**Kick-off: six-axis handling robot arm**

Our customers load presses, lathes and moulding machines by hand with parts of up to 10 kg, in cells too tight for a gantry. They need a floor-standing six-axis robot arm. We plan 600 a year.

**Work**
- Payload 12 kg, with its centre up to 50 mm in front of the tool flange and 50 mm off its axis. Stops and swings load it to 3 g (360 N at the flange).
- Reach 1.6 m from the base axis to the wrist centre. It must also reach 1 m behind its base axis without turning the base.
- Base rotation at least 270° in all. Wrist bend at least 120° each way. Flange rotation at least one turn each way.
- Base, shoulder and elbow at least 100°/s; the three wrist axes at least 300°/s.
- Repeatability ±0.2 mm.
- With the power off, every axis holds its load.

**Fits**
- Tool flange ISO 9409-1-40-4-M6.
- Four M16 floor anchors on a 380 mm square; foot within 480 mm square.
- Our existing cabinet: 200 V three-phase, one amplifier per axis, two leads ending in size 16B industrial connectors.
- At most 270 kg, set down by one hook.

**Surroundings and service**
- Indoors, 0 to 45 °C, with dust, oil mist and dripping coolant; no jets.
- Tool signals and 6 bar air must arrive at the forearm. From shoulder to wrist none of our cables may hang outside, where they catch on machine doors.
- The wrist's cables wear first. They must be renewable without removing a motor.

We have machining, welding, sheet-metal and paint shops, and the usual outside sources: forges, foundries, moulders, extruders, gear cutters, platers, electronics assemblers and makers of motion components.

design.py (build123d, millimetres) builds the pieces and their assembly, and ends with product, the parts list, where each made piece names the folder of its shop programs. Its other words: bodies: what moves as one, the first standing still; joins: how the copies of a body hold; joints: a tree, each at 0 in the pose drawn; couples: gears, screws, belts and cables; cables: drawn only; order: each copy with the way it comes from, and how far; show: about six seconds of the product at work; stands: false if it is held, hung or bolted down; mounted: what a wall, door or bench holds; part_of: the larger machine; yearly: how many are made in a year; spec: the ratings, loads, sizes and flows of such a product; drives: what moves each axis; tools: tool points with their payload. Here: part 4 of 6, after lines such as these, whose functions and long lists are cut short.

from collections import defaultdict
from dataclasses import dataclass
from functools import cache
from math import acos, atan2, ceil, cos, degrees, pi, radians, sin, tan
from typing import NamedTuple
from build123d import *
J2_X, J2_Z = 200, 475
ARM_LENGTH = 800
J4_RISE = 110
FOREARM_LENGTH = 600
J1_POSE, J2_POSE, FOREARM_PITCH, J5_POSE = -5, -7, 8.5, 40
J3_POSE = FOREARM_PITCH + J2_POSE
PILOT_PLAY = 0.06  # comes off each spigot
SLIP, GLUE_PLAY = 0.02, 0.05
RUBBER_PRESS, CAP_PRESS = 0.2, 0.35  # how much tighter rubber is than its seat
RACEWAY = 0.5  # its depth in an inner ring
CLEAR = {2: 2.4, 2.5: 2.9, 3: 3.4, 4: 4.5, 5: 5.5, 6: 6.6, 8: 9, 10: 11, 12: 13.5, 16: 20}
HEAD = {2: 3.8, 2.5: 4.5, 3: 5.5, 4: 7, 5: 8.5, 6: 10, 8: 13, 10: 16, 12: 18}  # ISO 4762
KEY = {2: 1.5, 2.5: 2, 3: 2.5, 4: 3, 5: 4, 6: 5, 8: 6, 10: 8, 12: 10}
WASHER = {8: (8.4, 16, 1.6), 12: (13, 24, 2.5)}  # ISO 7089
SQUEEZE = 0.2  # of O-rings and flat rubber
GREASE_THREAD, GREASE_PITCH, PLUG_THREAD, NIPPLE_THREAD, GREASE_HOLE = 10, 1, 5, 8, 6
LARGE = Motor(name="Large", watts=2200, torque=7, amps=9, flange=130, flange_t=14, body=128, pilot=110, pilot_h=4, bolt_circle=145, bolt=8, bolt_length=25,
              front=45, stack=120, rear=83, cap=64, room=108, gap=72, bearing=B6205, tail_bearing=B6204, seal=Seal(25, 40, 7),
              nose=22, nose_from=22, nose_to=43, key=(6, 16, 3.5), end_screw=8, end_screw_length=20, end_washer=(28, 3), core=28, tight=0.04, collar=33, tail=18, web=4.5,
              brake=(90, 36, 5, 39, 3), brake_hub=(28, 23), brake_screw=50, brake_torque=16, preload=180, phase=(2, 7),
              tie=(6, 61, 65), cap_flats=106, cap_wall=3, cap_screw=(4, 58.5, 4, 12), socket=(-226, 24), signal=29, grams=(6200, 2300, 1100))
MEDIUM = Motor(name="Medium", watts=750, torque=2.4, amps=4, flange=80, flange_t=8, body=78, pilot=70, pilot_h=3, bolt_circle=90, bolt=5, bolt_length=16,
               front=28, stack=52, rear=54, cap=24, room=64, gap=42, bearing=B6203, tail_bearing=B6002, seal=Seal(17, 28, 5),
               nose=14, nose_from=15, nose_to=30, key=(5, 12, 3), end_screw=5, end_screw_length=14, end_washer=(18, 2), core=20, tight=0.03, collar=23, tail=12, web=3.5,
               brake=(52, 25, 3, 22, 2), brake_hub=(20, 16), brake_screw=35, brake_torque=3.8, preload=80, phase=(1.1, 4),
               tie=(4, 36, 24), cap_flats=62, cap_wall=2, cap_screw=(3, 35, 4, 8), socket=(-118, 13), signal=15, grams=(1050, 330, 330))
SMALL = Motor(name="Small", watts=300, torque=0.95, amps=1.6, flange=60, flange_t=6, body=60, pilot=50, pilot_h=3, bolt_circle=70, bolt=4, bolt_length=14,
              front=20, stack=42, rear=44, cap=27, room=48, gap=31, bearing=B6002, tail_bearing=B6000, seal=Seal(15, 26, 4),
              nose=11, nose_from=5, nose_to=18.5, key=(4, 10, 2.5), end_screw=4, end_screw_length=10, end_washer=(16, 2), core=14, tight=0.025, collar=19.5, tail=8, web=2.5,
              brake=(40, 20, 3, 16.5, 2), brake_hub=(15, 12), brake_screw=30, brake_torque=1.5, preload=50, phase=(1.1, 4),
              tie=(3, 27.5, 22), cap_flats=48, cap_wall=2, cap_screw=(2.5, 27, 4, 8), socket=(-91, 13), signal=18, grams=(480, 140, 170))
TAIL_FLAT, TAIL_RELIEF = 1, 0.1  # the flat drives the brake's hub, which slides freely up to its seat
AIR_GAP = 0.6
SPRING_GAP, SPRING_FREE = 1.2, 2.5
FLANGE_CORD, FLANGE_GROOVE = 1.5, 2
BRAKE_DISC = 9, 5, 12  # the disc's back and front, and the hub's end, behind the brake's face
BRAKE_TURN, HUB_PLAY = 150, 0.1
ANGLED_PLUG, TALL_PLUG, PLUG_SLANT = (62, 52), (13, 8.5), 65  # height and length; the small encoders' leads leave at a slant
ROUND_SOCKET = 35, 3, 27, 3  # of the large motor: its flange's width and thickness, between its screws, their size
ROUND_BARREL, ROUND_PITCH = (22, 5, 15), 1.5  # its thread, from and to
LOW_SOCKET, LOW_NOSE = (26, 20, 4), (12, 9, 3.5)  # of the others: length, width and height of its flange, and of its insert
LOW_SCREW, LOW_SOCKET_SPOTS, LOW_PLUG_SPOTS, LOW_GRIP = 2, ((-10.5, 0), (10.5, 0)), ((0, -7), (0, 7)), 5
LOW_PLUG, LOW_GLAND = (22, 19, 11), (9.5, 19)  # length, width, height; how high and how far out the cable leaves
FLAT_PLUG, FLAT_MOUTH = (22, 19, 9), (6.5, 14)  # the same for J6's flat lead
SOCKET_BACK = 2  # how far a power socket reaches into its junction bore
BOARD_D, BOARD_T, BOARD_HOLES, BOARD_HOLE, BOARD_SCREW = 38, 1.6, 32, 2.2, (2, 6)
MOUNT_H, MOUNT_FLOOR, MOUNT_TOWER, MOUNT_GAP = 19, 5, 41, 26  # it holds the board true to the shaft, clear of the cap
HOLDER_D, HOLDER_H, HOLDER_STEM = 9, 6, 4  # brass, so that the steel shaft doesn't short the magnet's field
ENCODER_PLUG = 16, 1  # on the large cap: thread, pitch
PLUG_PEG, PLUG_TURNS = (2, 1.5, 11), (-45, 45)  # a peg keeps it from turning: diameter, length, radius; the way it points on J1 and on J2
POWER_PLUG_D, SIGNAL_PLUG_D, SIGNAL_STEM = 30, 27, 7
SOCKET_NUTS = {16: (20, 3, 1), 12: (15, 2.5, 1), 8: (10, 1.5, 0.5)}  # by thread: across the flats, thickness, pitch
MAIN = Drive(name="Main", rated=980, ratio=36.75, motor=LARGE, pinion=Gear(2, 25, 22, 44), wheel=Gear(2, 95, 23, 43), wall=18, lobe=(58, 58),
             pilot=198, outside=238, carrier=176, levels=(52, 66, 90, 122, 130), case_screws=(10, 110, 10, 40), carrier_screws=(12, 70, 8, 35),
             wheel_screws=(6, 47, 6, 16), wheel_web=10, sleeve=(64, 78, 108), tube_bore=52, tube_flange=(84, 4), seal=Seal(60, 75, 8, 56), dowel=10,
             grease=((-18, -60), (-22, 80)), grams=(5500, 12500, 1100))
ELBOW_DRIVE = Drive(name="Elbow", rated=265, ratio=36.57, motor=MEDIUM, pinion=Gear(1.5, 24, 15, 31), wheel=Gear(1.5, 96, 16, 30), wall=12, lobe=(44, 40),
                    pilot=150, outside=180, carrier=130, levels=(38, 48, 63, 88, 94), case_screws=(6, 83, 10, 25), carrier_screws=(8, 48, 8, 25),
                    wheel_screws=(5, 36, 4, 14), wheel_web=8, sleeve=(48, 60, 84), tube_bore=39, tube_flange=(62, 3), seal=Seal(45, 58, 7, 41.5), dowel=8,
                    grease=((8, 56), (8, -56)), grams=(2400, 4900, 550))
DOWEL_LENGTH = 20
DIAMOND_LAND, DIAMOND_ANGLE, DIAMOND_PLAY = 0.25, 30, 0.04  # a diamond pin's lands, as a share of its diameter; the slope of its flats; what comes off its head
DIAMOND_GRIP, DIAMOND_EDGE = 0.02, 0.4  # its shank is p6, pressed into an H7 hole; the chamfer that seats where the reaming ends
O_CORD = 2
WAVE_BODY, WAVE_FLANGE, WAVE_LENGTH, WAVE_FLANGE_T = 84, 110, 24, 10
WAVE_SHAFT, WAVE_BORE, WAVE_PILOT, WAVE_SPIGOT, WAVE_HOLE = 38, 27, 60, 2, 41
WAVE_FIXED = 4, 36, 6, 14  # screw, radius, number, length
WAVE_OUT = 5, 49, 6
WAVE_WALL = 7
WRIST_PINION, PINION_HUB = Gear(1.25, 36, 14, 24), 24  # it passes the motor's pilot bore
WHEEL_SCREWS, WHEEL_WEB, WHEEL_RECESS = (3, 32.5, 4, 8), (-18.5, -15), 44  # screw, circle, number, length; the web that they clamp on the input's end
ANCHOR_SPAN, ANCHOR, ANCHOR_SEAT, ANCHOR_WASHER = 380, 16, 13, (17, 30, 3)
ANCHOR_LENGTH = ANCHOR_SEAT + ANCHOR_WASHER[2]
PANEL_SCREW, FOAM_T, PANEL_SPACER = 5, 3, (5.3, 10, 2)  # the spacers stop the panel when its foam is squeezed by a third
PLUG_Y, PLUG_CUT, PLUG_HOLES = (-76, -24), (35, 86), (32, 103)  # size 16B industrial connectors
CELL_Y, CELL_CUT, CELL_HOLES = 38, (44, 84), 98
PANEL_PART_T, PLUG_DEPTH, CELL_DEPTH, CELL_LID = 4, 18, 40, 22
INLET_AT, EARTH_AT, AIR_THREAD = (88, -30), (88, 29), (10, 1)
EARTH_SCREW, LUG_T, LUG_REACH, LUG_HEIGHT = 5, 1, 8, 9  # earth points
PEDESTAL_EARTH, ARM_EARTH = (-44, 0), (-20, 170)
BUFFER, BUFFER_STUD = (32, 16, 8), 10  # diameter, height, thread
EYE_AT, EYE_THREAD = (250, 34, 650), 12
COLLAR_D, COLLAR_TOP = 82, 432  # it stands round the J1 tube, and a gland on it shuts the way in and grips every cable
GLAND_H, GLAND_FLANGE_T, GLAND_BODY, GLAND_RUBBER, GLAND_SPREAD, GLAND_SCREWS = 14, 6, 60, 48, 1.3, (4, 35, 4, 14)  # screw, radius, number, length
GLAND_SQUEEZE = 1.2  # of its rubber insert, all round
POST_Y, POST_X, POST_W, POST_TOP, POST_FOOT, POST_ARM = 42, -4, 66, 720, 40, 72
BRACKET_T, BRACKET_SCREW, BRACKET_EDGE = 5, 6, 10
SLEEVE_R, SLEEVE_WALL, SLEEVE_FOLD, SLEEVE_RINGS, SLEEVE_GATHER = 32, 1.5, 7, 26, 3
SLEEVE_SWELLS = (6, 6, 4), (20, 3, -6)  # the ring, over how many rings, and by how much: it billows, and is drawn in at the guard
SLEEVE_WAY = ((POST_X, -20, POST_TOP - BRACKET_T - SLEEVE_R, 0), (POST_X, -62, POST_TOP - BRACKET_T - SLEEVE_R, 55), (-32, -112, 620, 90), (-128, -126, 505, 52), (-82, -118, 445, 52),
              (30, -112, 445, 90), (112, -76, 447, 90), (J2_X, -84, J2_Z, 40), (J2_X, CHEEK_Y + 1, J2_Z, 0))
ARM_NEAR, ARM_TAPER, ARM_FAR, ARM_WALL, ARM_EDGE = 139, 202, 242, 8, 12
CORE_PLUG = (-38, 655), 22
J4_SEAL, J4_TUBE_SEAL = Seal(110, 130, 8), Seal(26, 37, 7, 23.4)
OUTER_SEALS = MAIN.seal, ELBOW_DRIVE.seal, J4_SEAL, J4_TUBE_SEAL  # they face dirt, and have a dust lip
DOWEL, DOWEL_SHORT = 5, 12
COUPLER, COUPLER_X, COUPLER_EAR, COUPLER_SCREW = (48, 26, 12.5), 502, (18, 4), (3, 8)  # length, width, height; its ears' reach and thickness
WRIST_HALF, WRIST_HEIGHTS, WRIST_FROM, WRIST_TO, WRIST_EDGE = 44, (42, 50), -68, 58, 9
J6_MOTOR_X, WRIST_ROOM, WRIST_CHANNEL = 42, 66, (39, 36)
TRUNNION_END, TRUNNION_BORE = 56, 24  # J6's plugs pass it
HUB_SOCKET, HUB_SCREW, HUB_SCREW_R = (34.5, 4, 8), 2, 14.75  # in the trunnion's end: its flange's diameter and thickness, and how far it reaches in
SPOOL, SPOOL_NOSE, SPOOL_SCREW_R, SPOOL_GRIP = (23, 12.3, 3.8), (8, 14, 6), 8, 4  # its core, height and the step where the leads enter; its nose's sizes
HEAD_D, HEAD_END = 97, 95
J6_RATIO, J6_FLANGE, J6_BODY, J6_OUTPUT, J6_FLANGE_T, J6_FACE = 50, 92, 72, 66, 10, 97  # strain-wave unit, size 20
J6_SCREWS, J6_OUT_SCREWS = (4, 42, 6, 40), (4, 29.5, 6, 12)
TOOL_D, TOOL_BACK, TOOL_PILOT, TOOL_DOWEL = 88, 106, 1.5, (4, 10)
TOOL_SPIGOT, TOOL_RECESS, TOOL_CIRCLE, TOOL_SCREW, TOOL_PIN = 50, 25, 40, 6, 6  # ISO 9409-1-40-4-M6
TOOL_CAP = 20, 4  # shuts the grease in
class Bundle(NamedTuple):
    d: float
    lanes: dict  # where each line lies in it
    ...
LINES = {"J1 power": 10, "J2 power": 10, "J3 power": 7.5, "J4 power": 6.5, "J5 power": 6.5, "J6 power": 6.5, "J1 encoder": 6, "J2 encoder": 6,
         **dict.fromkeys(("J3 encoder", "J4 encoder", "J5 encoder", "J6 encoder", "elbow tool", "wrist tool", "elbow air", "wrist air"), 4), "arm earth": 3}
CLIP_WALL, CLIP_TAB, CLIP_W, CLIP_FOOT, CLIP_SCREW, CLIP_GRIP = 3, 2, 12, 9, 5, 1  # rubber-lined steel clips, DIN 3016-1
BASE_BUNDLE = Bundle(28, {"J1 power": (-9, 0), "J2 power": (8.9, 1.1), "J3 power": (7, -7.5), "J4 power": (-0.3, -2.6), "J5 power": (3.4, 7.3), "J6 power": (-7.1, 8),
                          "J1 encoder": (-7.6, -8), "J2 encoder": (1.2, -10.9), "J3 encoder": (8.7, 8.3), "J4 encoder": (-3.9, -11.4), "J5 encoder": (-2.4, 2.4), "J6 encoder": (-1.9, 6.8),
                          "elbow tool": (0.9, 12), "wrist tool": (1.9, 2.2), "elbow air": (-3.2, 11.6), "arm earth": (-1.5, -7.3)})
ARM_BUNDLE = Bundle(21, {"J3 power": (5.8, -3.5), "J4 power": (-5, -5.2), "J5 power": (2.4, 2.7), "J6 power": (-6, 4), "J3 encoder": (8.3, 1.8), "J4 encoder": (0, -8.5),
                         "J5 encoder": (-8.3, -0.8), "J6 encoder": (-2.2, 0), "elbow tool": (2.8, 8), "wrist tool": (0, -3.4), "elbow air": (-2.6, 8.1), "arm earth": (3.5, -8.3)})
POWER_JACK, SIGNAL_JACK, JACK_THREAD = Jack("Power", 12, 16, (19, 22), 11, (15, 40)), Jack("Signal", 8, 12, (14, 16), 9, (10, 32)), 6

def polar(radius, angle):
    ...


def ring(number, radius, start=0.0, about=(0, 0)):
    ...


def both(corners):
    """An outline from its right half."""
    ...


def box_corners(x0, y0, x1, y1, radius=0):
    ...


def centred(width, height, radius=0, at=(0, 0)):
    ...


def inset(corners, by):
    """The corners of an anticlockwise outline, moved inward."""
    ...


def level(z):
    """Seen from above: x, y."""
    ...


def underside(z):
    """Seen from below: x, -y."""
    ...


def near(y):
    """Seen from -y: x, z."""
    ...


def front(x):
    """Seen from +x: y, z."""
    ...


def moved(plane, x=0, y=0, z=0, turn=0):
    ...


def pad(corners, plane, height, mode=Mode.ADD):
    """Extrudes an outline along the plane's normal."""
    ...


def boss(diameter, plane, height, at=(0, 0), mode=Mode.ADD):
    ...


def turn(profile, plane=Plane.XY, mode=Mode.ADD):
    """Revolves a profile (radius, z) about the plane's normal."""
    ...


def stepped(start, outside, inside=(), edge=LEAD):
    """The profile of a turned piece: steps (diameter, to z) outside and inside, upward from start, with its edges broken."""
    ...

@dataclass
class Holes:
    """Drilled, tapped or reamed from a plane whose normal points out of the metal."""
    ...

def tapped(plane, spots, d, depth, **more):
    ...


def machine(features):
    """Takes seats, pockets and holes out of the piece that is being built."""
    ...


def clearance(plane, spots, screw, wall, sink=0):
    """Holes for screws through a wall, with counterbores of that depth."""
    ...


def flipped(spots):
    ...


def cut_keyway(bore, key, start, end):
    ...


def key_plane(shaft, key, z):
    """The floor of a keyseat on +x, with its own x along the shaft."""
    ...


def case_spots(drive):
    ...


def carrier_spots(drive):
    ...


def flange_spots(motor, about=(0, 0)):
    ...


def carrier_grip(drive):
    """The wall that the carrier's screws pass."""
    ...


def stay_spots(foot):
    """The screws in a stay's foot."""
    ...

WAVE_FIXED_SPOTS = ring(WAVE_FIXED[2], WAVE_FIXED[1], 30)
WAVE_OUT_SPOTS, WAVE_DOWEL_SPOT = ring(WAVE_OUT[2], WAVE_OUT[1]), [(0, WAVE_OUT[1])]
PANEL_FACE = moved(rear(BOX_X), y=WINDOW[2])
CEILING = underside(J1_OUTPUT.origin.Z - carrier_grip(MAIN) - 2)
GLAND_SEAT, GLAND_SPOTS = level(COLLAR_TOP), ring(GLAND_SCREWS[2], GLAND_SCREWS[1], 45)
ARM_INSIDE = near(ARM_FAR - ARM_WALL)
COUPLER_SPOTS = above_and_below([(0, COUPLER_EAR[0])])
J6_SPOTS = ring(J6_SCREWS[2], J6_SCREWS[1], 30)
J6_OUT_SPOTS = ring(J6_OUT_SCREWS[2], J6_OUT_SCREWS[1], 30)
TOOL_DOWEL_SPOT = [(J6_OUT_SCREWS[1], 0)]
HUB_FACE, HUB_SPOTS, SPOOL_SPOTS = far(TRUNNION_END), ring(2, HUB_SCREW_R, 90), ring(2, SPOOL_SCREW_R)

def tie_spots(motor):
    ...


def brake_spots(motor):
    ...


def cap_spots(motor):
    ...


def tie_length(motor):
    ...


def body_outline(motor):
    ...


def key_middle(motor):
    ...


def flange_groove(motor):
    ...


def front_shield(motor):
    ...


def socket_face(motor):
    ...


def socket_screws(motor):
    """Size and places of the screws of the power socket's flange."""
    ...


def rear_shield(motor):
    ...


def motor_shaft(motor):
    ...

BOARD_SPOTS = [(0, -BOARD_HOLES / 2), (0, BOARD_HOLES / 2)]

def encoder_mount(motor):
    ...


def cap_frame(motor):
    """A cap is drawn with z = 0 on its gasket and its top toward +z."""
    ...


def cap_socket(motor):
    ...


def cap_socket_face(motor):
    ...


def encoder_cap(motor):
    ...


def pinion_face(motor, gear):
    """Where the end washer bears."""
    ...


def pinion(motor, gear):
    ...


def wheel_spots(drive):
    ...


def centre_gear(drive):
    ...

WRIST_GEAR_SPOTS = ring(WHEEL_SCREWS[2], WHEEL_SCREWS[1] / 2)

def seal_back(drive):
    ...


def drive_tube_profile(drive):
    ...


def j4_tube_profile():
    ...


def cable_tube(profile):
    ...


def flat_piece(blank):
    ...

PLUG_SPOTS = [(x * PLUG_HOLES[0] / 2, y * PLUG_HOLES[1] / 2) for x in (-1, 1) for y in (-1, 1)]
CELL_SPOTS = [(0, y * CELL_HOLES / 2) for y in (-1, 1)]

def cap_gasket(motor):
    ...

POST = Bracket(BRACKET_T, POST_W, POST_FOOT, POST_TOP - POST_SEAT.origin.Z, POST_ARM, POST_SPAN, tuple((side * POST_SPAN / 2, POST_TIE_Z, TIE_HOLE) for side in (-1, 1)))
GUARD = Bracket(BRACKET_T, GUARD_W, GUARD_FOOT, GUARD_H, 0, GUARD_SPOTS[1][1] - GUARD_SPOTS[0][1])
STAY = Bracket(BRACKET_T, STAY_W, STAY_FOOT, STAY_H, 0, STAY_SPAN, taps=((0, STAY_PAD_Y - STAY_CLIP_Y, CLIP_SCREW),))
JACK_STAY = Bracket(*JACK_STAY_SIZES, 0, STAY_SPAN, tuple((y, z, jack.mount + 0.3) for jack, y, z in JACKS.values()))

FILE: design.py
@cache
def bracket(sizes):
    t, h = sizes.thickness, sizes.height
    top = [(t, h, 2 * t), (-sizes.arm, h), (-sizes.arm, h - t), (0, h - t, t)] if sizes.arm else [(t, h), (0, h)]
    with BuildPart() as strip:
        pad([(0, 0, 2 * t), (sizes.foot, 0), (sizes.foot, t), (t, t, t), *top], near(sizes.width / 2), sizes.width)
        for y in (-sizes.span / 2, sizes.span / 2):
            boss(CLEAR[BRACKET_SCREW], level(0), t, (sizes.foot - BRACKET_EDGE, y), Mode.SUBTRACT)
        for y, z, d in sizes.holes + sizes.taps:
            boss(d, front(0), t, (y, z), Mode.SUBTRACT)
    return strip.part


def make_harness_post():
    return bracket(POST)


def make_harness_guard():
    return bracket(GUARD)


def make_harness_stay():
    return bracket(STAY)


def make_coupler_stay():
    return bracket(JACK_STAY)


# ================================================================ the pieces of each size
def make_large_front_shield():
    return front_shield(LARGE)


def make_large_rear_shield():
    return rear_shield(LARGE)


def make_large_motor_shaft():
    return motor_shaft(LARGE)


def make_large_encoder_cap():
    return encoder_cap(LARGE)


def make_large_encoder_mount():
    return encoder_mount(LARGE)


def make_large_cap_gasket():
    return flat_piece(cap_gasket(LARGE))


def make_medium_front_shield():
    return front_shield(MEDIUM)


def make_medium_rear_shield():
    return rear_shield(MEDIUM)


def make_medium_motor_shaft():
    return motor_shaft(MEDIUM)


def make_medium_encoder_cap():
    return encoder_cap(MEDIUM)


def make_medium_encoder_mount():
    return encoder_mount(MEDIUM)


def make_medium_cap_gasket():
    return flat_piece(cap_gasket(MEDIUM))


def make_small_front_shield():
    return front_shield(SMALL)


def make_small_rear_shield():
    return rear_shield(SMALL)


def make_small_motor_shaft():
    return motor_shaft(SMALL)


def make_small_encoder_cap():
    return encoder_cap(SMALL)


def make_small_encoder_mount():
    return encoder_mount(SMALL)


def make_small_cap_gasket():
    return flat_piece(cap_gasket(SMALL))


def make_main_pinion():
    return pinion(LARGE, MAIN.pinion)


def make_elbow_pinion():
    return pinion(MEDIUM, ELBOW_DRIVE.pinion)


def make_wrist_pinion():
    return pinion(SMALL, WRIST_PINION)


def make_main_centre_gear():
    return centre_gear(MAIN)


def make_elbow_centre_gear():
    return centre_gear(ELBOW_DRIVE)


def make_main_cable_tube():
    return cable_tube(drive_tube_profile(MAIN))


def make_elbow_cable_tube():
    return cable_tube(drive_tube_profile(ELBOW_DRIVE))


def make_forearm_cable_tube():
    return cable_tube(j4_tube_profile())


# ================================================================ bought pieces
def turned(profile, features=()):
    with BuildPart() as piece:
        turn(profile)
        if features:
            machine(features)
    return piece.part


def hexagon(flats):
    return ring(6, flats / 2 / cos(pi / 6))


def shank(d, length):
    tip = 0.12 * d
    return [(0, -length), (d / 2 - tip, -length), (d / 2, tip - length), (d / 2, 0)]


@cache
def cap_screw(d, length):
    head, edge = HEAD[d] / 2, 0.08 * d
    with BuildPart() as screw:
        turn([*shank(d, length), (head, 0), (head, d - edge), (head - edge, d), (0, d)])
        pad(hexagon(KEY[d]), level(d), -0.55 * d, Mode.SUBTRACT)
    return screw.part


@cache
def button_screw(d, length):
    head, height = 0.95 * d, 0.55 * d
    with BuildPart() as screw:
        turn([*shank(d, length), (head, 0), (head, 0.15 * height), (0.78 * head, 0.7 * height, d / 2), (0.4 * head, height), (0, height)])
        pad(hexagon(KEY[d] - 0.5), level(height), -0.6 * height, Mode.SUBTRACT)
    return screw.part


@cache
def anchor_bolt():
    with BuildPart() as bolt:
        turn([*shank(ANCHOR, ANCHOR_LENGTH), (12, 0), (14, 1.2), (14, 8.8), (12, 10), (0, 10)])
        pad(hexagon(24), level(-ANCHOR_LENGTH), ANCHOR_LENGTH + 10, Mode.INTERSECT)
    return bolt.part


@cache
def washer(bore, outside, thickness):
    return turned(box_corners(bore / 2, 0, outside / 2, thickness))


@cache
def pin(d, length, edge):
    return turned(stepped(0, [(d, length)], edge=edge))


def dowel(d, length):
    return pin(d, length, d / 10)


@cache
def diamond_pin(d, length):
    """Its shank is round. Its head, toward +z, bears only on two lands, and gives way along x."""
    shank, head, land, half, edge = (d + DIAMOND_GRIP) / 2, (d - DIAMOND_PLAY) / 2, DIAMOND_LAND * d / 2, length / 2, d / 10
    waist = land + head * tan(radians(DIAMOND_ANGLE))
    with BuildPart() as steel:
        turn([(0, 0), (shank - DIAMOND_EDGE, 0), (shank, DIAMOND_EDGE), (shank, half), (head, half), (head, length - edge), (head - edge, length), (0, length)])
        for side in (-1, 1):
            pad([(side * x, y) for x, y in ((land, -head), (d, -head), (d, head), (land, head), (waist, 0))], level(half), half, Mode.SUBTRACT)
    return steel.part


def end_washer(motor):
    return washer(motor.end_screw + 0.3, *motor.end_washer)


def raceway(bearing):
    return 0.4 * bearing.width, 0.6 * bearing.width


@cache
def inner_ring(bearing):
    start, end = raceway(bearing)
    return turned(stepped(0, [(bearing.race, start), (bearing.race - 2 * RACEWAY, end), (bearing.race, bearing.width)], [(bearing.bore, bearing.width)], 0))


@cache
def outer_ring(bearing):
    (start, end), mouth, r, width = raceway(bearing), bearing.race / 2 + 0.3, bearing.outside / 2, bearing.width
    ridge = bearing.race / 2 - RACEWAY + SLIP
    return turned([(mouth, 0), (r - 0.3, 0), (r, 0.3), (r, width - 0.3), (r - 0.3, width), (mouth, width), (mouth, end - SLIP), (ridge, end - SLIP), (ridge, start + SLIP), (mouth, start + SLIP)])


@cache
def lip_seal(seal):
    """Its closed face lies at z = 0, and its open side faces the grease. Lips and rim are drawn into what they press on."""
    r, outside, width = seal.shaft / 2, (seal.outside + RUBBER_PRESS) / 2, seal.width
    dust_lip = [(r + 0.6, 2), (r - RUBBER_PRESS / 2, 0.8), (r - RUBBER_PRESS / 2, 0.5)] * (seal in OUTER_SEALS)
    return turned([(r + 0.5, 0), (outside - 0.3, 0), (outside, 0.3), (outside, width), (outside - 1.2, width), (outside - 1.2, 1.5), (r + 2.4, 1.5), (r + 2.4, width - 0.5), (r + 1, width - 0.5),
                   (r - RUBBER_PRESS, width - 1.5), (r - RUBBER_PRESS, width - 2), *dust_lip])


def sealing_cap():
    r, width = TOOL_CAP[0] / 2 + CAP_PRESS, TOOL_CAP[1]
    return turned([(r - 1.5, 0), (r - 0.3, 0), (r, 0.3), (r, width), (0, width), (0, width - 1.5), (r - 1.5, width - 1.5)])


def wave_spring(motor):
    return washer(motor.tail_bearing.outside - 5, motor.tail_bearing.outside - 0.4, SPRING_GAP)


@cache
def socket_nut(thread):
    flats, thickness, _ = SOCKET_NUTS[thread]
    with BuildPart() as nut:
        pad(hexagon(flats), level(0), thickness)
        Hole(thread / 2)
    return nut.part


@cache
def earth_lug():
    """A ring terminal with its barrel bent up."""
    with BuildPart() as lug:
        pad(box_corners(-5, -5, LUG_REACH + 2, 5, 4.9), level(0), LUG_T)
        boss(3.6, level(0), LUG_HEIGHT, (LUG_REACH - 0.5, 0))
        Hole(EARTH_SCREW / 2 + 0.15)
    return lug.part


@cache
def cable_clip(d):
    """A P-clip, screwed shut and with its lining squeezed: z = 0 lies on its seat, and the bundle runs along y over the origin."""
    bundle = Bundle(d, {})
    with BuildPart() as clip:
        pad(box_corners(-bundle.reach - CLIP_W / 2, -CLIP_W / 2, 2, CLIP_W / 2, 1), level(0), CLIP_TAB)
        boss(2 * bundle.height - 0.4, near(CLIP_W / 2), CLIP_W, (0, bundle.height))
        boss(d, near(CLIP_W / 2), CLIP_W, (0, bundle.height), Mode.SUBTRACT)
        boss(CLEAR[CLIP_SCREW], level(0), CLIP_TAB, (-bundle.reach, 0), Mode.SUBTRACT)
    return clip.part


def gland_frame():
    profile = stepped(0, [(COLLAR_D, GLAND_FLANGE_T), (GLAND_BODY, GLAND_H)], [(GLAND_RUBBER - 4, 1.5), (GLAND_RUBBER, GLAND_H - 1.5), (GLAND_RUBBER - 4, GLAND_H)])
    return turned(profile, [clearance(level(GLAND_FLANGE_T), GLAND_SPOTS, GLAND_SCREWS[0], GLAND_FLANGE_T)])


def gland_spot(line):
    return tuple(GLAND_SPREAD * value for value in BASE_BUNDLE.lanes[line])


def gland_insert():
    """As it is before the frame squeezes it onto the cables."""
    with BuildPart() as rubber:
        boss(GLAND_RUBBER + 2 * GLAND_SQUEEZE, level(1.5), GLAND_H - 3)
        for line in BASE_BUNDLE.lanes:
            boss(LINES[line] - RUBBER_PRESS, level(0), GLAND_H, gland_spot(line), Mode.SUBTRACT)
    return rubber.part


@cache
def jack_socket(jack):
    """z = 0 lies on its shoulder, and its thread points to -z."""
    return turned(stepped(-jack.nose, [(jack.mount, 0), jack.body], [(jack.thread, JACK_THREAD + 1 - jack.nose), (0, jack.body[1])], 0.3))


@cache
def jack_plug(jack):
    """Moulded on its cable; z = 0 lies on the socket's mouth."""
    d, length = jack.plug
    return turned([*shank(jack.thread, JACK_THREAD), (d / 2, 0), (d / 2, 10), (d / 2 - 0.5, 10.5), (d / 2 - 0.5, length - 12), (d / 2 - 2.5, length), (0, length)])


@cache
def o_ring(bore, cord):
    with BuildPart() as rubber:
        Torus((bore + cord) / 2, cord / 2)
    return rubber.part


@cache
def parallel_key(key):
    with BuildPart() as bar:
        pad(centred(key[1], key[0], key[0] / 2), level(0), key[0])
    return bar.part


@cache
def stator(motor):
    pilot, winding, overhang = motor.room - PILOT_PLAY, motor.room - 6, motor.room_depth - 3
    with BuildPart() as stack:
        pad(body_outline(motor), level(motor.stack_end), motor.stack)
        turn(stepped(motor.stack_end - overhang, [(winding, motor.stack_end - 2), (pilot, 2 - motor.front), (winding, overhang - motor.front)], edge=1))
        boss(motor.gap, level(0), motor.back, mode=Mode.SUBTRACT)
        machine([clearance(level(-motor.front), tie_spots(motor), motor.tie[0], motor.stack)])
    return stack.part


@cache
def rotor(motor):
    return turned(stepped(motor.stack_end, [(motor.gap - 2 * AIR_GAP, -motor.front)], [(motor.core, -motor.front)]))

def lining_diameter(motor):
    return 2 * motor.brake[3] - motor.brake[2] - 5


@cache
def brake_body(motor):
    (d, length, screw, *_), bore, face = motor.brake, motor.brake_hub[0] + 1, motor.brake_face
    with BuildPart() as body:
        turn(stepped(face - length, [(d, face)], [(bore, face - BRAKE_DISC[0] - 0.2), (lining_diameter(motor) + 1, face - BRAKE_DISC[1] + 0.2), (bore, face)], 0.3))
        pad(centred(7, 10, 0, (d / 2, 0)), level(face), -length, Mode.SUBTRACT)
        machine([clearance(level(face), brake_spots(motor), screw, length)])
    return body.part


@cache
def brake_disc(motor):
    """It floats on the hub's square, and finds its own place between the brake's plates."""
    (back, face, _), square = BRAKE_DISC, motor.brake_hub[1] + HUB_PLAY
    with BuildPart() as wheel:
        boss(lining_diameter(motor), level(motor.brake_face - back), back - face)
        pad(centred(square, square), level(motor.brake_face - back), back - face, Mode.SUBTRACT)
    return wheel.part


@cache
def brake_hub(motor):
    """It is pressed up to the tail bearing's inner ring, and has a flat in its bore."""
    (d, square), end, length = motor.brake_hub, motor.brake_face - BRAKE_DISC[2], BRAKE_DISC[2] - BRAKE_DISC[1]
    with BuildPart() as hub:
        turn(stepped(end, [(d, motor.tail_seat)], [(motor.tail, motor.tail_seat)], 0.3))
        for angle in range(0, 360, 90):
            pad(box_corners(square / 2, -d, d, d), moved(level(end), turn=angle), length + 2, Mode.SUBTRACT)
        pad(box_corners(motor.tail / 2 - TAIL_FLAT, -motor.tail / 3, motor.tail / 2 + 0.5, motor.tail / 3), level(end), length)
    return hub.part


def angled_plug(d, foot):
    """A round plug on a foot of that profile; its cable leaves toward +x."""
    r, (height, length) = d / 2, ANGLED_PLUG
    with BuildPart() as plug:
        turn([*foot, (r - 2, foot[-1][1]), (r - 2, 12), (r + 1, 13), (r + 1, 22), (r - 0.5, 23), (r - 0.5, 26), (r + 1, 27), (r + 1, 35), (r - 2, 37), (r - 2, height), (0, height)])
        with Locations((0, 0, height)):
            Sphere(r - 1)
        turn([(0, 0), (r - 2.5, 0), (r - 2.5, 22), (r - 1, 23), (r - 1, 33), (r - 5, length - 4), (r - 7, length), (0, length)], moved(front(0), y=height))
    return plug.part


@cache
def angled_encoder_plug():
    """With its socket, whose thread and peg point to -z."""
    with BuildPart() as plug:
        add(angled_plug(SIGNAL_PLUG_D, shank(ENCODER_PLUG[0], SIGNAL_STEM)))
        pad(hexagon(SIGNAL_PLUG_D - 1), level(0), 5)
        boss(PLUG_PEG[0], level(0), -PLUG_PEG[1], (PLUG_PEG[2], 0))
    return plug.part


@cache
def angled_power_plug():
    """Its coupling nut screws on the socket's barrel."""
    barrel, start, end = ROUND_BARREL
    return angled_plug(POWER_PLUG_D, [(0, end), (barrel / 2, end), (barrel / 2, start)])


@cache
def round_power_socket():
    (width, thickness, *_), (screw, spots) = ROUND_SOCKET, socket_screws(LARGE)
    with BuildPart() as socket:
        turn(stepped(-SOCKET_BACK, [(ROUND_BARREL[0], ROUND_BARREL[2])]))
        pad(centred(width, width, 4), level(0), thickness)
        machine([clearance(level(thickness), spots, screw, thickness)])
    return socket.part


LOW_SOCKET_THREADS = tapped(level(LOW_SOCKET[2]), list(LOW_PLUG_SPOTS), LOW_SCREW, LOW_SOCKET[2])


@cache
def low_power_socket():
    length, width, height = LOW_SOCKET
    with BuildPart() as socket:
        pad(centred(length, width, 3), level(0), height)
        pad(centred(*LOW_NOSE[:2], 1), level(height), LOW_NOSE[2])
        boss(SMALL.socket[1] - 1, level(0), -SOCKET_BACK)
        machine([clearance(level(height), LOW_SOCKET_SPOTS, LOW_SCREW, height, LOW_SCREW), LOW_SOCKET_THREADS])
    return socket.part


@cache
def low_power_plug(sizes):
    """A hood that two screws hold on the socket; the cable leaves toward +x, through a gland or, if it is flat, a mouth."""
    (length, width, height), seat = sizes, LOW_SOCKET[2]
    with BuildPart() as plug:
        pad(centred(length, width, 2), level(seat), height)
        if sizes is FLAT_PLUG:
            pad(centred(14, 4, 1), moved(front(0), y=FLAT_MOUTH[0]), FLAT_MOUTH[1])
        else:
            boss(height - 0.4, moved(front(0), y=LOW_GLAND[0]), LOW_GLAND[1])
        pad(centred(LOW_NOSE[0] + 0.1, LOW_NOSE[1] + 0.1, 1), level(seat), LOW_NOSE[2] + 0.2, Mode.SUBTRACT)
        machine([clearance(level(seat + height), LOW_PLUG_SPOTS, LOW_SCREW, height, height - LOW_GRIP)])
    return plug.part


def lead_coupler():
    """Both halves, mated: round cables come in from -x, and flat leads leave toward +x."""
    (length, width, height), (reach, ear) = COUPLER, COUPLER_EAR
    with BuildPart() as coupler:
        pad(centred(length, width, 2), level(0), height)
        pad(centred(12, 2 * reach + 9, 4), level(0), ear)
        machine([clearance(level(ear), COUPLER_SPOTS, COUPLER_SCREW[0], ear)])
    return coupler.part


SPOOL_THREADS = tapped(level(HUB_SOCKET[1]), SPOOL_SPOTS, HUB_SCREW, 5)


def hub_socket():
    """z = 0 lies on the trunnion's end. J6's two short leads are moulded into its back."""
    (flange, thick, depth), (width, length, nose) = HUB_SOCKET, SPOOL_NOSE
    with BuildPart() as socket:
        turn(stepped(-depth, [(TRUNNION_BORE - 0.2, 0), (flange, thick)]))
        pad(centred(width + 0.1, length + 0.1, 1), level(thick), -nose - 0.2, Mode.SUBTRACT)
        machine([clearance(level(thick), HUB_SPOTS, HUB_SCREW, thick, HUB_SCREW + 0.2), SPOOL_THREADS])
    return socket.part


def lead_spool():
    """A snail: the flat leads leave its step on +y at a tangent, and their next turn rides over it. z = 0 lies on the hub socket."""
    core, height, step = SPOOL
    low, middle, high = core / 2, (core + step) / 2, core / 2 + step
    with BuildPart() as spool:
        with BuildSketch():
            with BuildLine():
                ThreePointArc((0, low), ((low + middle) / 2, (low - middle) / 2), (0, -middle))
                ThreePointArc((0, -middle), (-(middle + high) / 2, (high - middle) / 2), (0, high))
                Line((0, high), (0, low))
            make_face()
        extrude(amount=height, dir=(0, 0, 1))
        pad(centred(*SPOOL_NOSE[:2], 1), level(0), -SPOOL_NOSE[2])
        machine([clearance(level(height), SPOOL_SPOTS, HUB_SCREW, height, height - SPOOL_GRIP)])
    return spool.part


@cache
def low_plug(stem, reach, height, length):
    """A flat socket with its side-entry plug: the stem points to -z, the cable leaves toward +x."""
    with BuildPart() as plug:
        turn([(0, -reach), (stem / 2 - 0.3, -reach), (stem / 2, 0.3 - reach), (stem / 2, 0), (stem / 2 + 1.5, 0), (stem / 2 + 1.5, height - 1), (stem / 2 + 0.5, height), (0, height)])
        pad(box_corners(0, -4, length, 4, 1), level(height - 7), 6.5)
    return plug.part


def reducer_sizes(drive):
    """Diameter of the main bearing's ring, and where it lies; where the input's flange and sleeve end."""
    start, _, flange_end, end, _ = drive.levels
    return drive.carrier + 8, flange_end - 10, end - 8, start + 2, flange_end + 6


@cache
def reducer_case(drive):
    (start, seat, flange_end, end, _), (race, race_from, race_to, *_), pilot = drive.levels, reducer_sizes(drive), drive.pilot - PILOT_PLAY
    with BuildPart() as case:
        turn(stepped(start, [(pilot, seat), (drive.outside, flange_end), (pilot, end)], [(drive.carrier + 0.1, race_from - 0.05), (race + 0.1, race_to + 0.05), (drive.carrier + 0.1, end)]))
        turn(box_corners(pilot / 2, seat, pilot / 2 + 1.4 * O_CORD, seat + (1 - SQUEEZE) * O_CORD), mode=Mode.SUBTRACT)
        machine([clearance(level(flange_end), case_spots(drive), drive.case_screws[0], flange_end - seat)])
    return case.part


def carrier_threads(drive):
    screw, _, _, length = drive.carrier_screws
    return tapped(level(drive.face), carrier_spots(drive), screw, length - carrier_grip(drive) + 3)


@cache
def reducer_carrier(drive):
    (race, race_from, race_to, flange_end, sleeve_end), body, (flange, thick) = reducer_sizes(drive), drive.carrier - PILOT_PLAY, drive.tube_flange
    profile = stepped(flange_end + 0.1, [(body, race_from), (race, race_to), (body, drive.face)],
                      [(drive.sleeve[1] + 0.06, race_from - 0.05), (drive.sleeve[1] + 12.2, sleeve_end + 0.05), (drive.seal.shaft, drive.face - thick), (flange + 0.2, drive.face)], 0.3)
    face, radius = level(drive.face), drive.carrier_screws[1]
    return turned(profile, [carrier_threads(drive), Holes(face, [(radius, 0)], drive.dowel, DOWEL_LENGTH / 2 + 0.5, "ream"), Holes(face, [(-radius, 0)], GREASE_HOLE, drive.face - flange_end)])


def input_threads(drive):
    return tapped(underside(drive.wheel.end), wheel_spots(drive), drive.wheel_screws[0], drive.wheel_screws[3] - drive.wheel_web + 1.5)


@cache
def reducer_input(drive):
    (bore, spigot, flange), (_, race_from, _, flange_end, sleeve_end), face = drive.sleeve, reducer_sizes(drive), drive.wheel.end
    return turned(stepped(face - drive.wheel_web + 1, [(spigot - 0.03, face), (flange, flange_end), (spigot, race_from), (spigot + 12, sleeve_end)], [(bore, sleeve_end)], 0.3), [input_threads(drive)])


WAVE_BACK = WAVE_LENGTH - WAVE_FLANGE_T
WAVE_THREADS = tapped(underside(0), WAVE_FIXED_SPOTS, WAVE_FIXED[0], WAVE_FIXED[3] - WAVE_WALL + 1.5)
WAVE_INPUT_THREADS = tapped(underside(WHEEL_WEB[1]), WRIST_GEAR_SPOTS, WHEEL_SCREWS[0], 6)
WAVE_RACE = 4  # J5's unit has a crossed-roller bearing, this much wider than its flexspline; J4's has none, and follows the roller ring


@cache
def wave_body(race):
    bore = WAVE_PILOT + 0.06
    return turned(stepped(0, [(WAVE_BODY - PILOT_PLAY, WAVE_BACK - 0.1)], [(WAVE_SHAFT + 0.04, 3), *[(bore + race, 8)] * bool(race), (bore, WAVE_BACK - 0.1)], 0.3), [WAVE_THREADS])


@cache
def wave_output(race):
    end, face = WAVE_LENGTH + WAVE_SPIGOT, level(WAVE_LENGTH)
    profile = stepped(3.05, [*[(WAVE_PILOT + race, 7.95)] * bool(race), (WAVE_PILOT, WAVE_BACK), (WAVE_FLANGE - 0.3, WAVE_LENGTH), (WAVE_PILOT - 0.03, end)],
                      [(WAVE_SHAFT + 10, WAVE_BACK), (WAVE_SHAFT + 0.06, WAVE_LENGTH - 2), (J4_TUBE_SEAL.shaft, end)], 0.3)
    return turned(profile, [clearance(face, WAVE_OUT_SPOTS, WAVE_OUT[0], WAVE_FLANGE_T), Holes(face, WAVE_DOWEL_SPOT, DOWEL, DOWEL_SHORT / 2 + 0.5, "ream")])


@cache
def wave_input():
    end = WAVE_LENGTH - 2.1
    return turned(stepped(WHEEL_WEB[1], [(WAVE_SHAFT - SLIP, 3.05), (WAVE_SHAFT + 9, WAVE_BACK - 0.05), (WAVE_SHAFT, end)], [(WAVE_BORE, end)], 0.3), [WAVE_INPUT_THREADS])


# the J6 unit: z = 0 lies on the wrist housing's nose
J6_LENGTH = J6_FACE - WRIST_TO
J6_THREADS = tapped(level(J6_LENGTH), J6_OUT_SPOTS, J6_OUT_SCREWS[0], 9)
J6_SHAFT_FROM, J6_SHAFT_TO = (J6_MOTOR_X - WRIST_TO + z for z in (SMALL.nose_from, SMALL.nose_to + 0.5))


def j6_body():
    end = HEAD_END - WRIST_TO
    profile = stepped(-WAVE_SPIGOT, [(WAVE_PILOT - PILOT_PLAY, 0), (J6_FLANGE, J6_FLANGE_T), (J6_BODY, end)], [(30.06, 3), (J6_OUTPUT - 10, 18), (J6_OUTPUT + 3.06, 26), (J6_OUTPUT + 0.06, end)], 0.3)
    return turned(profile, [clearance(level(J6_FLANGE_T), J6_SPOTS, J6_SCREWS[0], J6_FLANGE_T), Holes(underside(-WAVE_SPIGOT), ring(4, 20), GREASE_HOLE, WAVE_SPIGOT + 3)])


def j6_output():
    profile = stepped(4, [(J6_OUTPUT - 11, 18.05), (J6_OUTPUT + 3, 25.95), (J6_OUTPUT, J6_LENGTH)], [(J6_OUTPUT - 14, 16), (TOOL_RECESS - 7, J6_LENGTH)], 0.3)
    return turned(profile, [J6_THREADS, Holes(level(J6_LENGTH), TOOL_DOWEL_SPOT, TOOL_DOWEL[0], TOOL_DOWEL[1] / 2 + 0.5, "ream")])


def j6_input():
    with BuildPart() as generator:
        turn(stepped(J6_SHAFT_FROM, [(30, 3.05), (J6_OUTPUT - 15, 15.9)], [(SMALL.nose, J6_SHAFT_TO), (TOOL_RECESS - 7, 15.9)], 0.3))
        cut_keyway(SMALL.nose, SMALL.key, J6_SHAFT_FROM, J6_SHAFT_TO)
    return generator.part


@cache
def rubber_buffer():
    d, height, stud = BUFFER
    return turned([*shank(stud, BUFFER_STUD), (d / 2, 0), (d / 2, height, 3), (0, height)])


@cache
def stop_sleeve(bore, outside, length):
    return turned([(bore / 2 - RUBBER_PRESS, 0), (outside / 2, 0), (outside / 2, length, 3), (bore / 2 - RUBBER_PRESS, length)])


def eye_bolt():
    """DIN 580."""
    with BuildPart() as bolt:
        turn([*shank(EYE_THREAD, 20), (15, 0), (15, 3), (9, 10), (0, 10)])
        with Locations(Pos(0, 0, 26) * Rot(0, 90, 0)):
            Torus(21, 6)
    return bolt.part


@cache
def grease_nipple():
    """DIN 71412."""
    with BuildPart() as nipple:
        turn([*shank(GREASE_THREAD, NIPPLE_THREAD), (4, 0), (4, 4), (2.4, 7), (2.4, 8.5), (3.25, 10), (2, 12.5), (0, 12.5)])
        pad(hexagon(11), level(0), 4)
    return nipple.part


@cache
def grease_plug():
    with BuildPart() as plug:
        turn([*shank(GREASE_THREAD, PLUG_THREAD), (7, 0), (7, 2.5), (6.5, 3), (0, 3)])
        pad(hexagon(5), level(3), -4, Mode.SUBTRACT)
    return plug.part


@cache
def air_fitting(height):
    with BuildPart() as fitting:
        turn([*shank(AIR_THREAD[0], 7), (6, 0), (6, height - 2.5), (4.5, height - 2.5), (4.5, height - 1.5), (7, height - 1.5), (7, height), (0, height)])
        pad(hexagon(14), level(0), height / 3)
        boss(4, level(-7), height + 7, mode=Mode.SUBTRACT)
    return fitting.part


@cache
def tool_socket(thread, height):
    """With its dust cap on."""
    r = thread / 2 + 4
    return turned([*shank(thread, 8), (r, 0), (r, 2), (r - 1, 2), (r - 1, 3), (r, 3), (r, height, 1.5), (0, height)])


def core_plug():
    """A rubber plug with a barb behind the wall."""
    r, barb = CORE_PLUG[1] / 2 + RUBBER_PRESS, -ARM_WALL - 1
    return turned([(0, barb - 2), (r - 1, barb - 2), (r + 0.5, barb), (r, barb), (r, 0), (r + 2, 0), (r + 2, 1.5), (0, 1.5)])


@cache
def panel_connector():
    """A bulkhead housing of size 16B with its insert and locking levers."""
    (width, length), flange = PLUG_CUT, PANEL_PART_T
    with BuildPart() as housing:
        pad(centred(PLUG_HOLES[0] + 11, PLUG_HOLES[1] + 12, 4), level(0), flange)
        pad(centred(width + 8, length + 7, 5), level(0), 28)
        pad(centred(width, length - 1, 3), level(12), 16, Mode.SUBTRACT)
        pad(centred(width - 1, length - 8, 3), level(-PLUG_DEPTH), PLUG_DEPTH + 24)
        for side in (-1, 1):
            pad(centred(width + 13, 8, 2, (0, side * (length / 2 - 12))), level(14), 10)
        machine([clearance(level(flange), PLUG_SPOTS, 4, flange)])
    return housing.part


def battery_case():
    width, length = CELL_CUT
    with BuildPart() as case:
        pad(centred(width + 8, CELL_HOLES + 12, 5), level(0), PANEL_PART_T)
        pad(centred(width + 2, length, 4), level(0), CELL_LID)
        pad(centred(width - 1, length - 1, 4), level(-CELL_DEPTH), CELL_DEPTH)
        machine([clearance(level(PANEL_PART_T), CELL_SPOTS, 4, PANEL_PART_T)])
    return case.part


def rounded_way(corners):
    """Straights and arcs through corners (x, y, z, radius)."""
    points, edges = [Vector(*corner[:3]) for corner in corners], []
    start = points[0]
    for before, here, after, (*_, radius) in zip(points, points[1:], points[2:], corners[1:]):
        a, b = (here - before).normalized(), (after - here).normalized()
        reach = radius * tan(radians(a.get_angle(b)) / 2)
        edges += [Edge.make_line(start, here - a * reach), Edge.make_tangent_arc(here - a * reach, a, here + b * reach)]
        start = here + b * reach
    return Wire([*edges, Edge.make_line(start, points[-1])])


@cache
def sleeve_stations():
    """Planes along the sleeve, without twist."""
    way, side, planes = rounded_way(SLEEVE_WAY), Vector(1, 0, 0), []
    for k in range(SLEEVE_RINGS):
        ahead = way.tangent_at(k / (SLEEVE_RINGS - 1))
        side = (side - ahead * side.dot(ahead)).normalized()
        planes.append(Plane(way.position_at(k / (SLEEVE_RINGS - 1)), x_dir=side, z_dir=ahead))
    return planes


def sleeve_section(k, wall):
    fold = SLEEVE_FOLD * min(1, max(k - 1, 0) / 2, (SLEEVE_RINGS - 1 - k) / 2)
    swell = sum(by * max(0, 1 - ((k - middle) / span) ** 2) for middle, span, by in SLEEVE_SWELLS) * (k > 1)
    radii = [SLEEVE_R - wall + swell - fold * (1 + sin(2.4 * k + radians(2 * angle) + sin(1.3 * k))) / 2 for angle in range(0, 360, 45)]
    return sleeve_stations()[k] * Wire([Edge.make_spline([Vector(*polar(r, 45 * j)) for j, r in enumerate(radii)], periodic=True, parameters=list(range(9)))])


def harness_sleeve():
    """Coated fabric: a straight hem, then gathered into folds along its way."""
    gathers = [0, *range(1, SLEEVE_RINGS, SLEEVE_GATHER)]
    skins = [Shell.make_loft([sleeve_section(k, wall) for k in range(start, end + 1)]) for wall in (0, SLEEVE_WALL) for start, end in zip(gathers, gathers[1:])]
    hems = [Face(sleeve_section(k, 0), [sleeve_section(k, SLEEVE_WALL)]) for k in (0, SLEEVE_RINGS - 1)]
    with BuildPart() as sleeve:
        add(Solid(Shell([*[face for skin in skins for face in skin.faces()], *hems])))
    return sleeve.part


@cache
def cable_tie(half_loop, head):
    """A tie as it lies drawn tight; z = 0 at its middle."""
    loop = both(half_loop)
    with BuildPart() as tie:
        pad([(x, y, r or 1) for x, y, r in inset(loop, -1.3)], level(-2.4), 4.8)
        pad(centred(6, 8, 1, head), level(-4), 8)
        pad(loop, level(-4), 8, Mode.SUBTRACT)
    return tie.part


# round the sleeve's mouth and the post's arm; and round the harness and through the post
POST_GAP = ARM_BUNDLE.d / 2
SLEEVE_TIE = ((SLEEVE_R - 0.5, -SLEEVE_R + 0.1, SLEEVE_R - 0.1), (POST_W / 2 + 0.15, SLEEVE_R + BRACKET_T, 0)), (POST_W / 2 + 3.4, SLEEVE_R - 4)
POST_TIE = ((POST_GAP, -POST_GAP, POST_GAP - 0.1), (POST_GAP, POST_GAP + BRACKET_T, 0)), (0, POST_GAP + BRACKET_T + 4)


# ================================================================ layout, and the order of assembly
BASE = Location()
TURRET = Rot(0, 0, J1_POSE)
SHOULDER = TURRET * Pos(J2_X, 0, J2_Z) * Rot(0, J2_POSE, 0)
ELBOW = SHOULDER * Pos(0, 0, ARM_LENGTH) * Rot(0, -J3_POSE, 0)
FOREARM = ELBOW * Pos(0, 0, J4_RISE)
WRIST = FOREARM * Pos(FOREARM_LENGTH, 0, 0) * Rot(0, -J5_POSE, 0)
FLIP = Rot(180, 0, 0)
UP, DOWN = (0, 0, 1), (0, 0, -1)
PANEL_BACK = moved(PANEL_FACE, z=PANEL_SPACER[2])
PANEL_TERMINAL, PEDESTAL_TERMINAL, ARM_TERMINAL = moved(PANEL_BACK, *EARTH_AT, turn=90).location * FLIP, moved(CEILING, *PEDESTAL_EARTH, turn=180).location, SHOULDER * moved(ARM_INSIDE, *ARM_EARTH, turn=90).location

# Screws are class 12.9, and go in with threadlocker, which also seals the threads that open into a gear room.
# Metal faces that meet round a gear room or a cable way without an O-ring or gasket get anaerobic flange sealant.
# Dowels (m6 in H7) and keys (in P9 seats) are tight by their tolerances, and stand here at their nominal sizes
places, bodies, joins = defaultdict(list), defaultdict(list, base=[]), []
gear_joints, couples, motor_parts = [], [], {}


def rounded(vector, digits=4):
    return [round(value, digits) + 0 for value in vector]


def point(frame, *at):
    return rounded((frame * Pos(*at)).position if at else frame.position)


def toward(frame, way=UP):
    return rounded((frame * Pos(*way)).position - frame.position, 6)


def copies(name, body, *frames):
    """Sets copies of a piece on a body, and gives their names."""
    names = [f"{name}-{len(places[name]) + k + 1}" for k in range(len(frames))]
    places[name] += frames
    bodies[body] += names
    return names


def put(names, frame=None, travel=0, way=UP):
    """A step: the copies come in along that way of the frame."""
    return [{"put": names, **({"from": toward(frame, way), "travel": travel} if travel else {})}]


def put_round(names, frame, *moves):
    """A step with several straight moves, given in that frame from the copies' place outward."""
    return [{"put": names, "path": [toward(frame, move) for move in moves]}]


def round_corners(steps, frame, *moves):
    """The same steps, whose copies come in by these moves."""
    return [bent for step in steps for bent in put_round(step["put"], frame, *moves)]


def fit(name, body, frame, travel=0, way=UP, join=None, how="press"):
    """Sets one copy, and gives its name and its step."""
    (copy,) = copies(name, body, frame)
    if join:
        joins.append([copy, join, how])
    return copy, put([copy], frame, travel, way)


def group(name, steps, frame, travel, way=UP):
    return [{"group": name, "steps": steps}, *put(["@" + name], frame, travel, way)]


def at_spots(name, body, frame, spots, travel):
    return put(copies(name, body, *[frame * Pos(*spot) for spot in spots]), frame, travel)


def screws(d, length, body, frame, spots=((0, 0),), kind="Screw", sunk=0):
    """Screws whose heads bear on the frame's plane."""
    return at_spots(f"{kind} M{d}x{length}", body, frame, spots, length + sunk + 2)


def clocking_pin(d, length, body, frame, spot, host, about=(0, 0)):
    """A pilot or dowel at about centres the joint, so this pin only clocks it: its flats face that way."""
    (x, y), (x0, y0) = spot, about
    (name,) = copies(f"Diamond pin {d}x{length}", body, frame * Pos(x, y, -length / 2) * Rot(0, 0, degrees(atan2(y - y0, x - x0))))
    joins.append([name, host, "press"])
    return put([name], frame, length)


def dowels(d, length, body, frame, spots, host):
    """A round dowel and a diamond pin, so that the distance of their holes may scatter."""
    first, second = spots
    (name,) = copies(f"Dowel {d}x{length}", body, frame * Pos(*first, -length / 2))
    joins.append([name, host, "press"])
    return put([name], frame, length) + clocking_pin(d, length, body, frame, second, host, first)


def bearing(sizes, frame, shaft_body, housing_body, way, shaft=None, housing=None, held="press"):
    """Gives both rings and their step; held is how the housing holds the outer one."""
    rings = copies(f"Bearing {sizes.name} inner", shaft_body, frame) + copies(f"Bearing {sizes.name} outer", housing_body, frame)
    joins.extend([ring_name, seat, how] for ring_name, seat, how in zip(rings, (shaft, housing), ("press", held)) if seat)
    return rings, put(rings, frame, 130, way)


def seal(sizes, body, frame, housing, way=UP):
    return fit("Lip seal {}x{}x{}".format(*sizes[:3]), body, frame, 60, way, housing)[1]


def stop(joint, sleeve, body, frame, host, sleeve_from):
    copy, steps = fit(f"{joint} stop pin", body, frame, 40, join=host)
    return steps + fit(sleeve, body, frame * Pos(0, 0, sleeve_from), 45, join=copy)[1]


def earth_point(body, frame, length=8):
    return fit("Earth lug", body, frame, 10)[1] + screws(EARTH_SCREW, length, body, frame * Pos(0, 0, LUG_T))


def tie(name, body, frame, *round_these):
    (copy,) = copies(name, body, frame)
    joins.extend([copy, other, "tie"] for other in round_these)
    return [{"put": [copy], "in_place": "tied"}]


def stay(name, sizes, frame, length):
    return fit(name, "elbow", frame, 10)[1] + screws(BRACKET_SCREW, length, "elbow", frame * Pos(0, 0, sizes.thickness), stay_spots(sizes.foot))


def clip(bundle, body, seat, length=10):
    """A clip, which is opened to go round the bundle, and its screw."""
    return fit(bundle.clip, body, seat, 10)[1] + screws(CLIP_SCREW, length, body, seat * Pos(-bundle.reach, 0, CLIP_TAB))


def meshed(gear, frame, mate, mate_frame):
    """The frame, turned about its own axis until the gear's teeth lie between its mate's."""
    def pitches(wheel, here, there):
        seen = (here.inverse() * there).position
        return atan2(seen.Y, seen.X) / (2 * pi) * wheel.teeth

    sense = round(Vector(toward(frame)).dot(Vector(toward(mate_frame))))
    return frame * Rot(0, 0, ((pitches(gear, frame, mate_frame) + sense * pitches(mate, mate_frame, frame)) % 1 - 0.5) * 360 / gear.teeth)


def runs(body, on, frame, axis, driver, ratio, between, **more):
    """A shaft on a hinge of its own, that follows its driver."""
    gear_joints.append({"name": body, "type": "hinge", "on": on, "moves": body, "at": point(frame), "axis": axis})
    couples.append({"follows": body, "drive": driver, "ratio": ratio, "between": between, **more})


def servo(axis, motor, link, frame, shaft_frame, plug_turn=0):
    """The steps that build a motor, but for its power plug. Its shaft lies at shaft_frame."""
    size, body, bearing_sizes = motor.name, f"{axis} rotor", motor.bearing
    shield, steps = fit(f"{size} front shield", link, frame)
    groove = flange_groove(motor)
    steps += seal(motor.seal, link, frame * Pos(0, 0, motor.seat + 1), shield, DOWN) + fit(f"O-ring {groove.d}x{FLANGE_CORD}", link, frame * Pos(0, 0, -groove.depth / 2), 10)[1]

    # only the inner rings are pressed: the front bearing slides into its shield and is bonded there, so no press goes through the balls
    shaft, bench = fit(f"{size} motor shaft", body, shaft_frame)
    magnets, step = fit(f"{size} rotor", body, shaft_frame, -motor.shaft_end, DOWN, shaft)
    bench += step + bearing(bearing_sizes, frame * Pos(0, 0, motor.seat - bearing_sizes.width), body, link, UP, shaft, shield, "glue")[1]
    bench += bearing(motor.tail_bearing, frame * Pos(0, 0, motor.tail_seat), body, link, DOWN, shaft)[1]
    bench += fit(f"{size} brake hub", body, shaft_frame, motor.tail_seat - motor.shaft_end + 5, DOWN, shaft)[1]
    steps += group(f"{axis} motor shaft", bench, frame, motor.front + motor.nose_to + 5, DOWN)
    # the nose passes the seal's lip under a fitting sleeve, and gets its key afterwards
    steps += fit("Key {0}x{0}x{1}".format(*motor.key), body, shaft_frame * key_plane(motor.nose, motor.key, key_middle(motor)).location, 10, join=shaft)[1]

    windings, step = fit(f"{size} stator", link, frame, -motor.shaft_end, DOWN)
    # the tail bearing slides in its shield, and the spring behind it holds the front bearing on its shoulder
    steps += step + fit(f"{size} wave spring", link, frame * Pos(0, 0, motor.tail_seat - SPRING_GAP), motor.rear + motor.cap, DOWN)[1]
    steps += fit(f"{size} rear shield", link, frame, motor.rear + motor.cap, DOWN)[1]
    steps += screws(motor.tie[0], tie_length(motor), link, frame * underside(motor.back + motor.tie[2]).location, flipped(tie_spots(motor)), sunk=motor.tie[2])
    steps += put(copies(f"{size} brake", link, frame) + copies(f"{size} brake disc", body, shaft_frame), frame, motor.brake_face - motor.shaft_end + 5, DOWN)
    steps += fit(f"{size} encoder mount", link, frame, MOUNT_H, DOWN)[1]
    steps += screws(motor.brake[2], motor.brake_screw, link, frame * underside(motor.brake_end - MOUNT_FLOOR).location, flipped(brake_spots(motor)))

    # windings and brake have 40 mm of lead to spare: it is drawn out through the junction bore, crimped to the socket, and folded back under it
    (screw, spots), power, large = socket_screws(motor), frame * socket_face(motor).location, motor is LARGE
    steps += fit(f"{'Round' if large else 'Low'} power socket", link, power, 15)[1]
    steps += screws(screw, 8 if large else 6, link, power * Pos(0, 0, ROUND_SOCKET[1] if large else LOW_SOCKET[2] - LOW_SCREW), spots)

    holder, step = fit("Magnet holder", body, frame * Pos(0, 0, motor.shaft_end), 20, DOWN, shaft, "glue")
    steps += step + fit("Encoder magnet", body, frame * Pos(0, 0, motor.shaft_end - HOLDER_H), 10, DOWN, holder, "glue")[1]
    board = frame * Pos(0, 0, motor.board_face) * Rot(0, 0, 180)
    steps += fit("Encoder board", link, board, 10, DOWN)[1] + screws(*BOARD_SCREW, link, board * FLIP, BOARD_SPOTS)

    # the socket's lead has 60 mm to spare: it is plugged into the board in plain view, with the cap held aside, and coils up under the cap
    top, plug = frame * cap_frame(motor).location, Rot(0, 0, plug_turn)
    socket = top * cap_socket_face(motor).location
    encoder = socket * (plug if large else Rot(0, 0, PLUG_SLANT))
    bench = fit(f"{size} encoder cap", link, top)[1] + fit(f"{'Angled' if large else 'Low'} encoder plug", link, encoder, 25)[1]
    nut = copies(f"Socket nut M{cap_socket(motor)[0]}", link, socket * Rot(0, 0, 30) * underside(-motor.cap_wall).location)
    bench += put_round(nut, socket, (0, 0, -motor.cap_flats / 5), (motor.cap, 0, 0))
    steps += fit(f"{size} cap gasket", link, frame * underside(motor.back).location, motor.cap)[1] + group(f"{axis} cap", bench, top, motor.cap)
    steps += screws(motor.cap_screw[0], motor.cap_screw[3], link, top * Pos(0, 0, motor.cap_wall), flipped(cap_spots(motor)))
    motor_parts[axis] = {"by": [windings, magnets], "link": link, "motor": motor, "frame": frame, "power": power * plug, "encoder": encoder}
    return steps

def plug_in(axis, kind="Low", way_out=()):
    """The steps that put a motor's power plug on its socket; with a way out, plug and screws come round corners."""
    link, motor, frame = (motor_parts[axis][word] for word in ("link", "motor", "power"))
    if motor is LARGE:
        return fit("Angled power plug", link, frame, 25)[1]
    steps = fit(f"{kind} power plug", link, frame, 20)[1] + screws(LOW_SCREW, 8, link, frame * Pos(0, 0, LOW_SOCKET[2] + LOW_GRIP), LOW_PLUG_SPOTS, sunk=6)
    return round_corners(steps, frame, *way_out) if way_out else steps


def on_nose(axis, motor, shaft_frame, face):
    """The washer and screw that hold a hub on the motor's shaft."""
    body, (outside, thick) = f"{axis} rotor", motor.end_washer
    return (fit(f"End washer {outside}", body, shaft_frame * Pos(0, 0, face), 60)[1]
            + screws(motor.end_screw, motor.end_screw_length, body, shaft_frame * Pos(0, 0, face + thick)))


def fit_pinion(axis, name, motor, gear, shaft_frame):
    copy, step = fit(name, f"{axis} rotor", shaft_frame, 40)
    return copy, step + on_nose(axis, motor, shaft_frame, pinion_face(motor, gear))


def motor_screws(motor, link, frame):
    return screws(motor.bolt, motor.bolt_length, link, frame * underside(-motor.flange_t).location, flange_spots(motor))


def grease(link, frame, spots):
    """A nipple in the inlet, a plug in the drain."""
    return fit("Grease nipple", link, frame * Pos(*spots[0]), 12)[1] + fit("Grease plug", link, frame * Pos(*spots[1]), 12)[1]


def main_joint(axis, drive, link, housing, frame, motor_frame, far_link, output, plug_turn=0):
    """The steps that put the reducer into the link with the motor, those that bolt the far link on, and those that add the motor."""
    name, body, (screw, radius, _, length) = drive.name, f"{axis} input", drive.carrier_screws
    carrier_frame = output * Pos(0, 0, drive.face) * FLIP
    unit = copies(f"{name} reducer case", link, frame) + copies(f"{name} reducer carrier", far_link, carrier_frame) + copies(f"{name} reducer input", body, frame)
    wheel, step = fit(f"{name} centre gear", body, frame, 20, DOWN)
    bench = put(unit) + clocking_pin(drive.dowel, DOWEL_LENGTH, far_link, output * FLIP, (radius, 0), unit[1]) + step
    bench += screws(drive.wheel_screws[0], drive.wheel_screws[3], body, frame * underside(drive.wheel.end - drive.wheel_web).location, wheel_spots(drive))
    bench += put(copies(f"O-ring {drive.pilot}x{O_CORD}", link, frame * Pos(0, 0, drive.levels[1] + (1 - SQUEEZE) * O_CORD / 2)), frame, 60, DOWN)
    steps = seal(drive.seal, link, frame * Pos(0, 0, seal_back(drive)), housing)
    steps += group(f"{axis} reducer", bench, frame, drive.face)
    steps += screws(drive.case_screws[0], drive.case_screws[3], link, frame * Pos(0, 0, drive.levels[2]), case_spots(drive))
    steps += fit(f"{name} cable tube", far_link, carrier_frame, drive.face + 5, join=unit[1], how="glue")[1]
    if drive is ELBOW_DRIVE:
        steps += fit("Elbow tube liner", far_link, carrier_frame, drive.face + 5)[1]
    seats = output * Pos(0, 0, -carrier_grip(drive)) * FLIP
    bolts = fit("Grease plug", far_link, seats * Pos(-radius, 0), 12)[1]
    if far_link == "upper arm":  # hardened washers spread the heads' load on its aluminium
        bolts, seats = bolts + at_spots(f"Washer M{screw}", far_link, seats, carrier_spots(drive), 10), seats * Pos(0, 0, WASHER[screw][2])
    bolts += screws(screw, length, far_link, seats, carrier_spots(drive))

    shaft_frame = meshed(drive.pinion, motor_frame, drive.wheel, frame)
    bench = servo(axis, drive.motor, link, motor_frame, shaft_frame, plug_turn)
    small_wheel, step = fit_pinion(axis, f"{name} pinion", drive.motor, drive.pinion, shaft_frame)
    motor_steps = group(f"{axis} motor", bench + step, motor_frame, drive.lobe[1] + 10, DOWN) + motor_screws(drive.motor, link, motor_frame)
    runs(body, link, frame, toward(frame), axis, drive.ratio, [unit[2], unit[1]], unit=True)
    runs(f"{axis} rotor", link, motor_frame, toward(frame), body, -drive.wheel.teeth / drive.pinion.teeth, [small_wheel, wheel])
    return steps, bolts, motor_steps
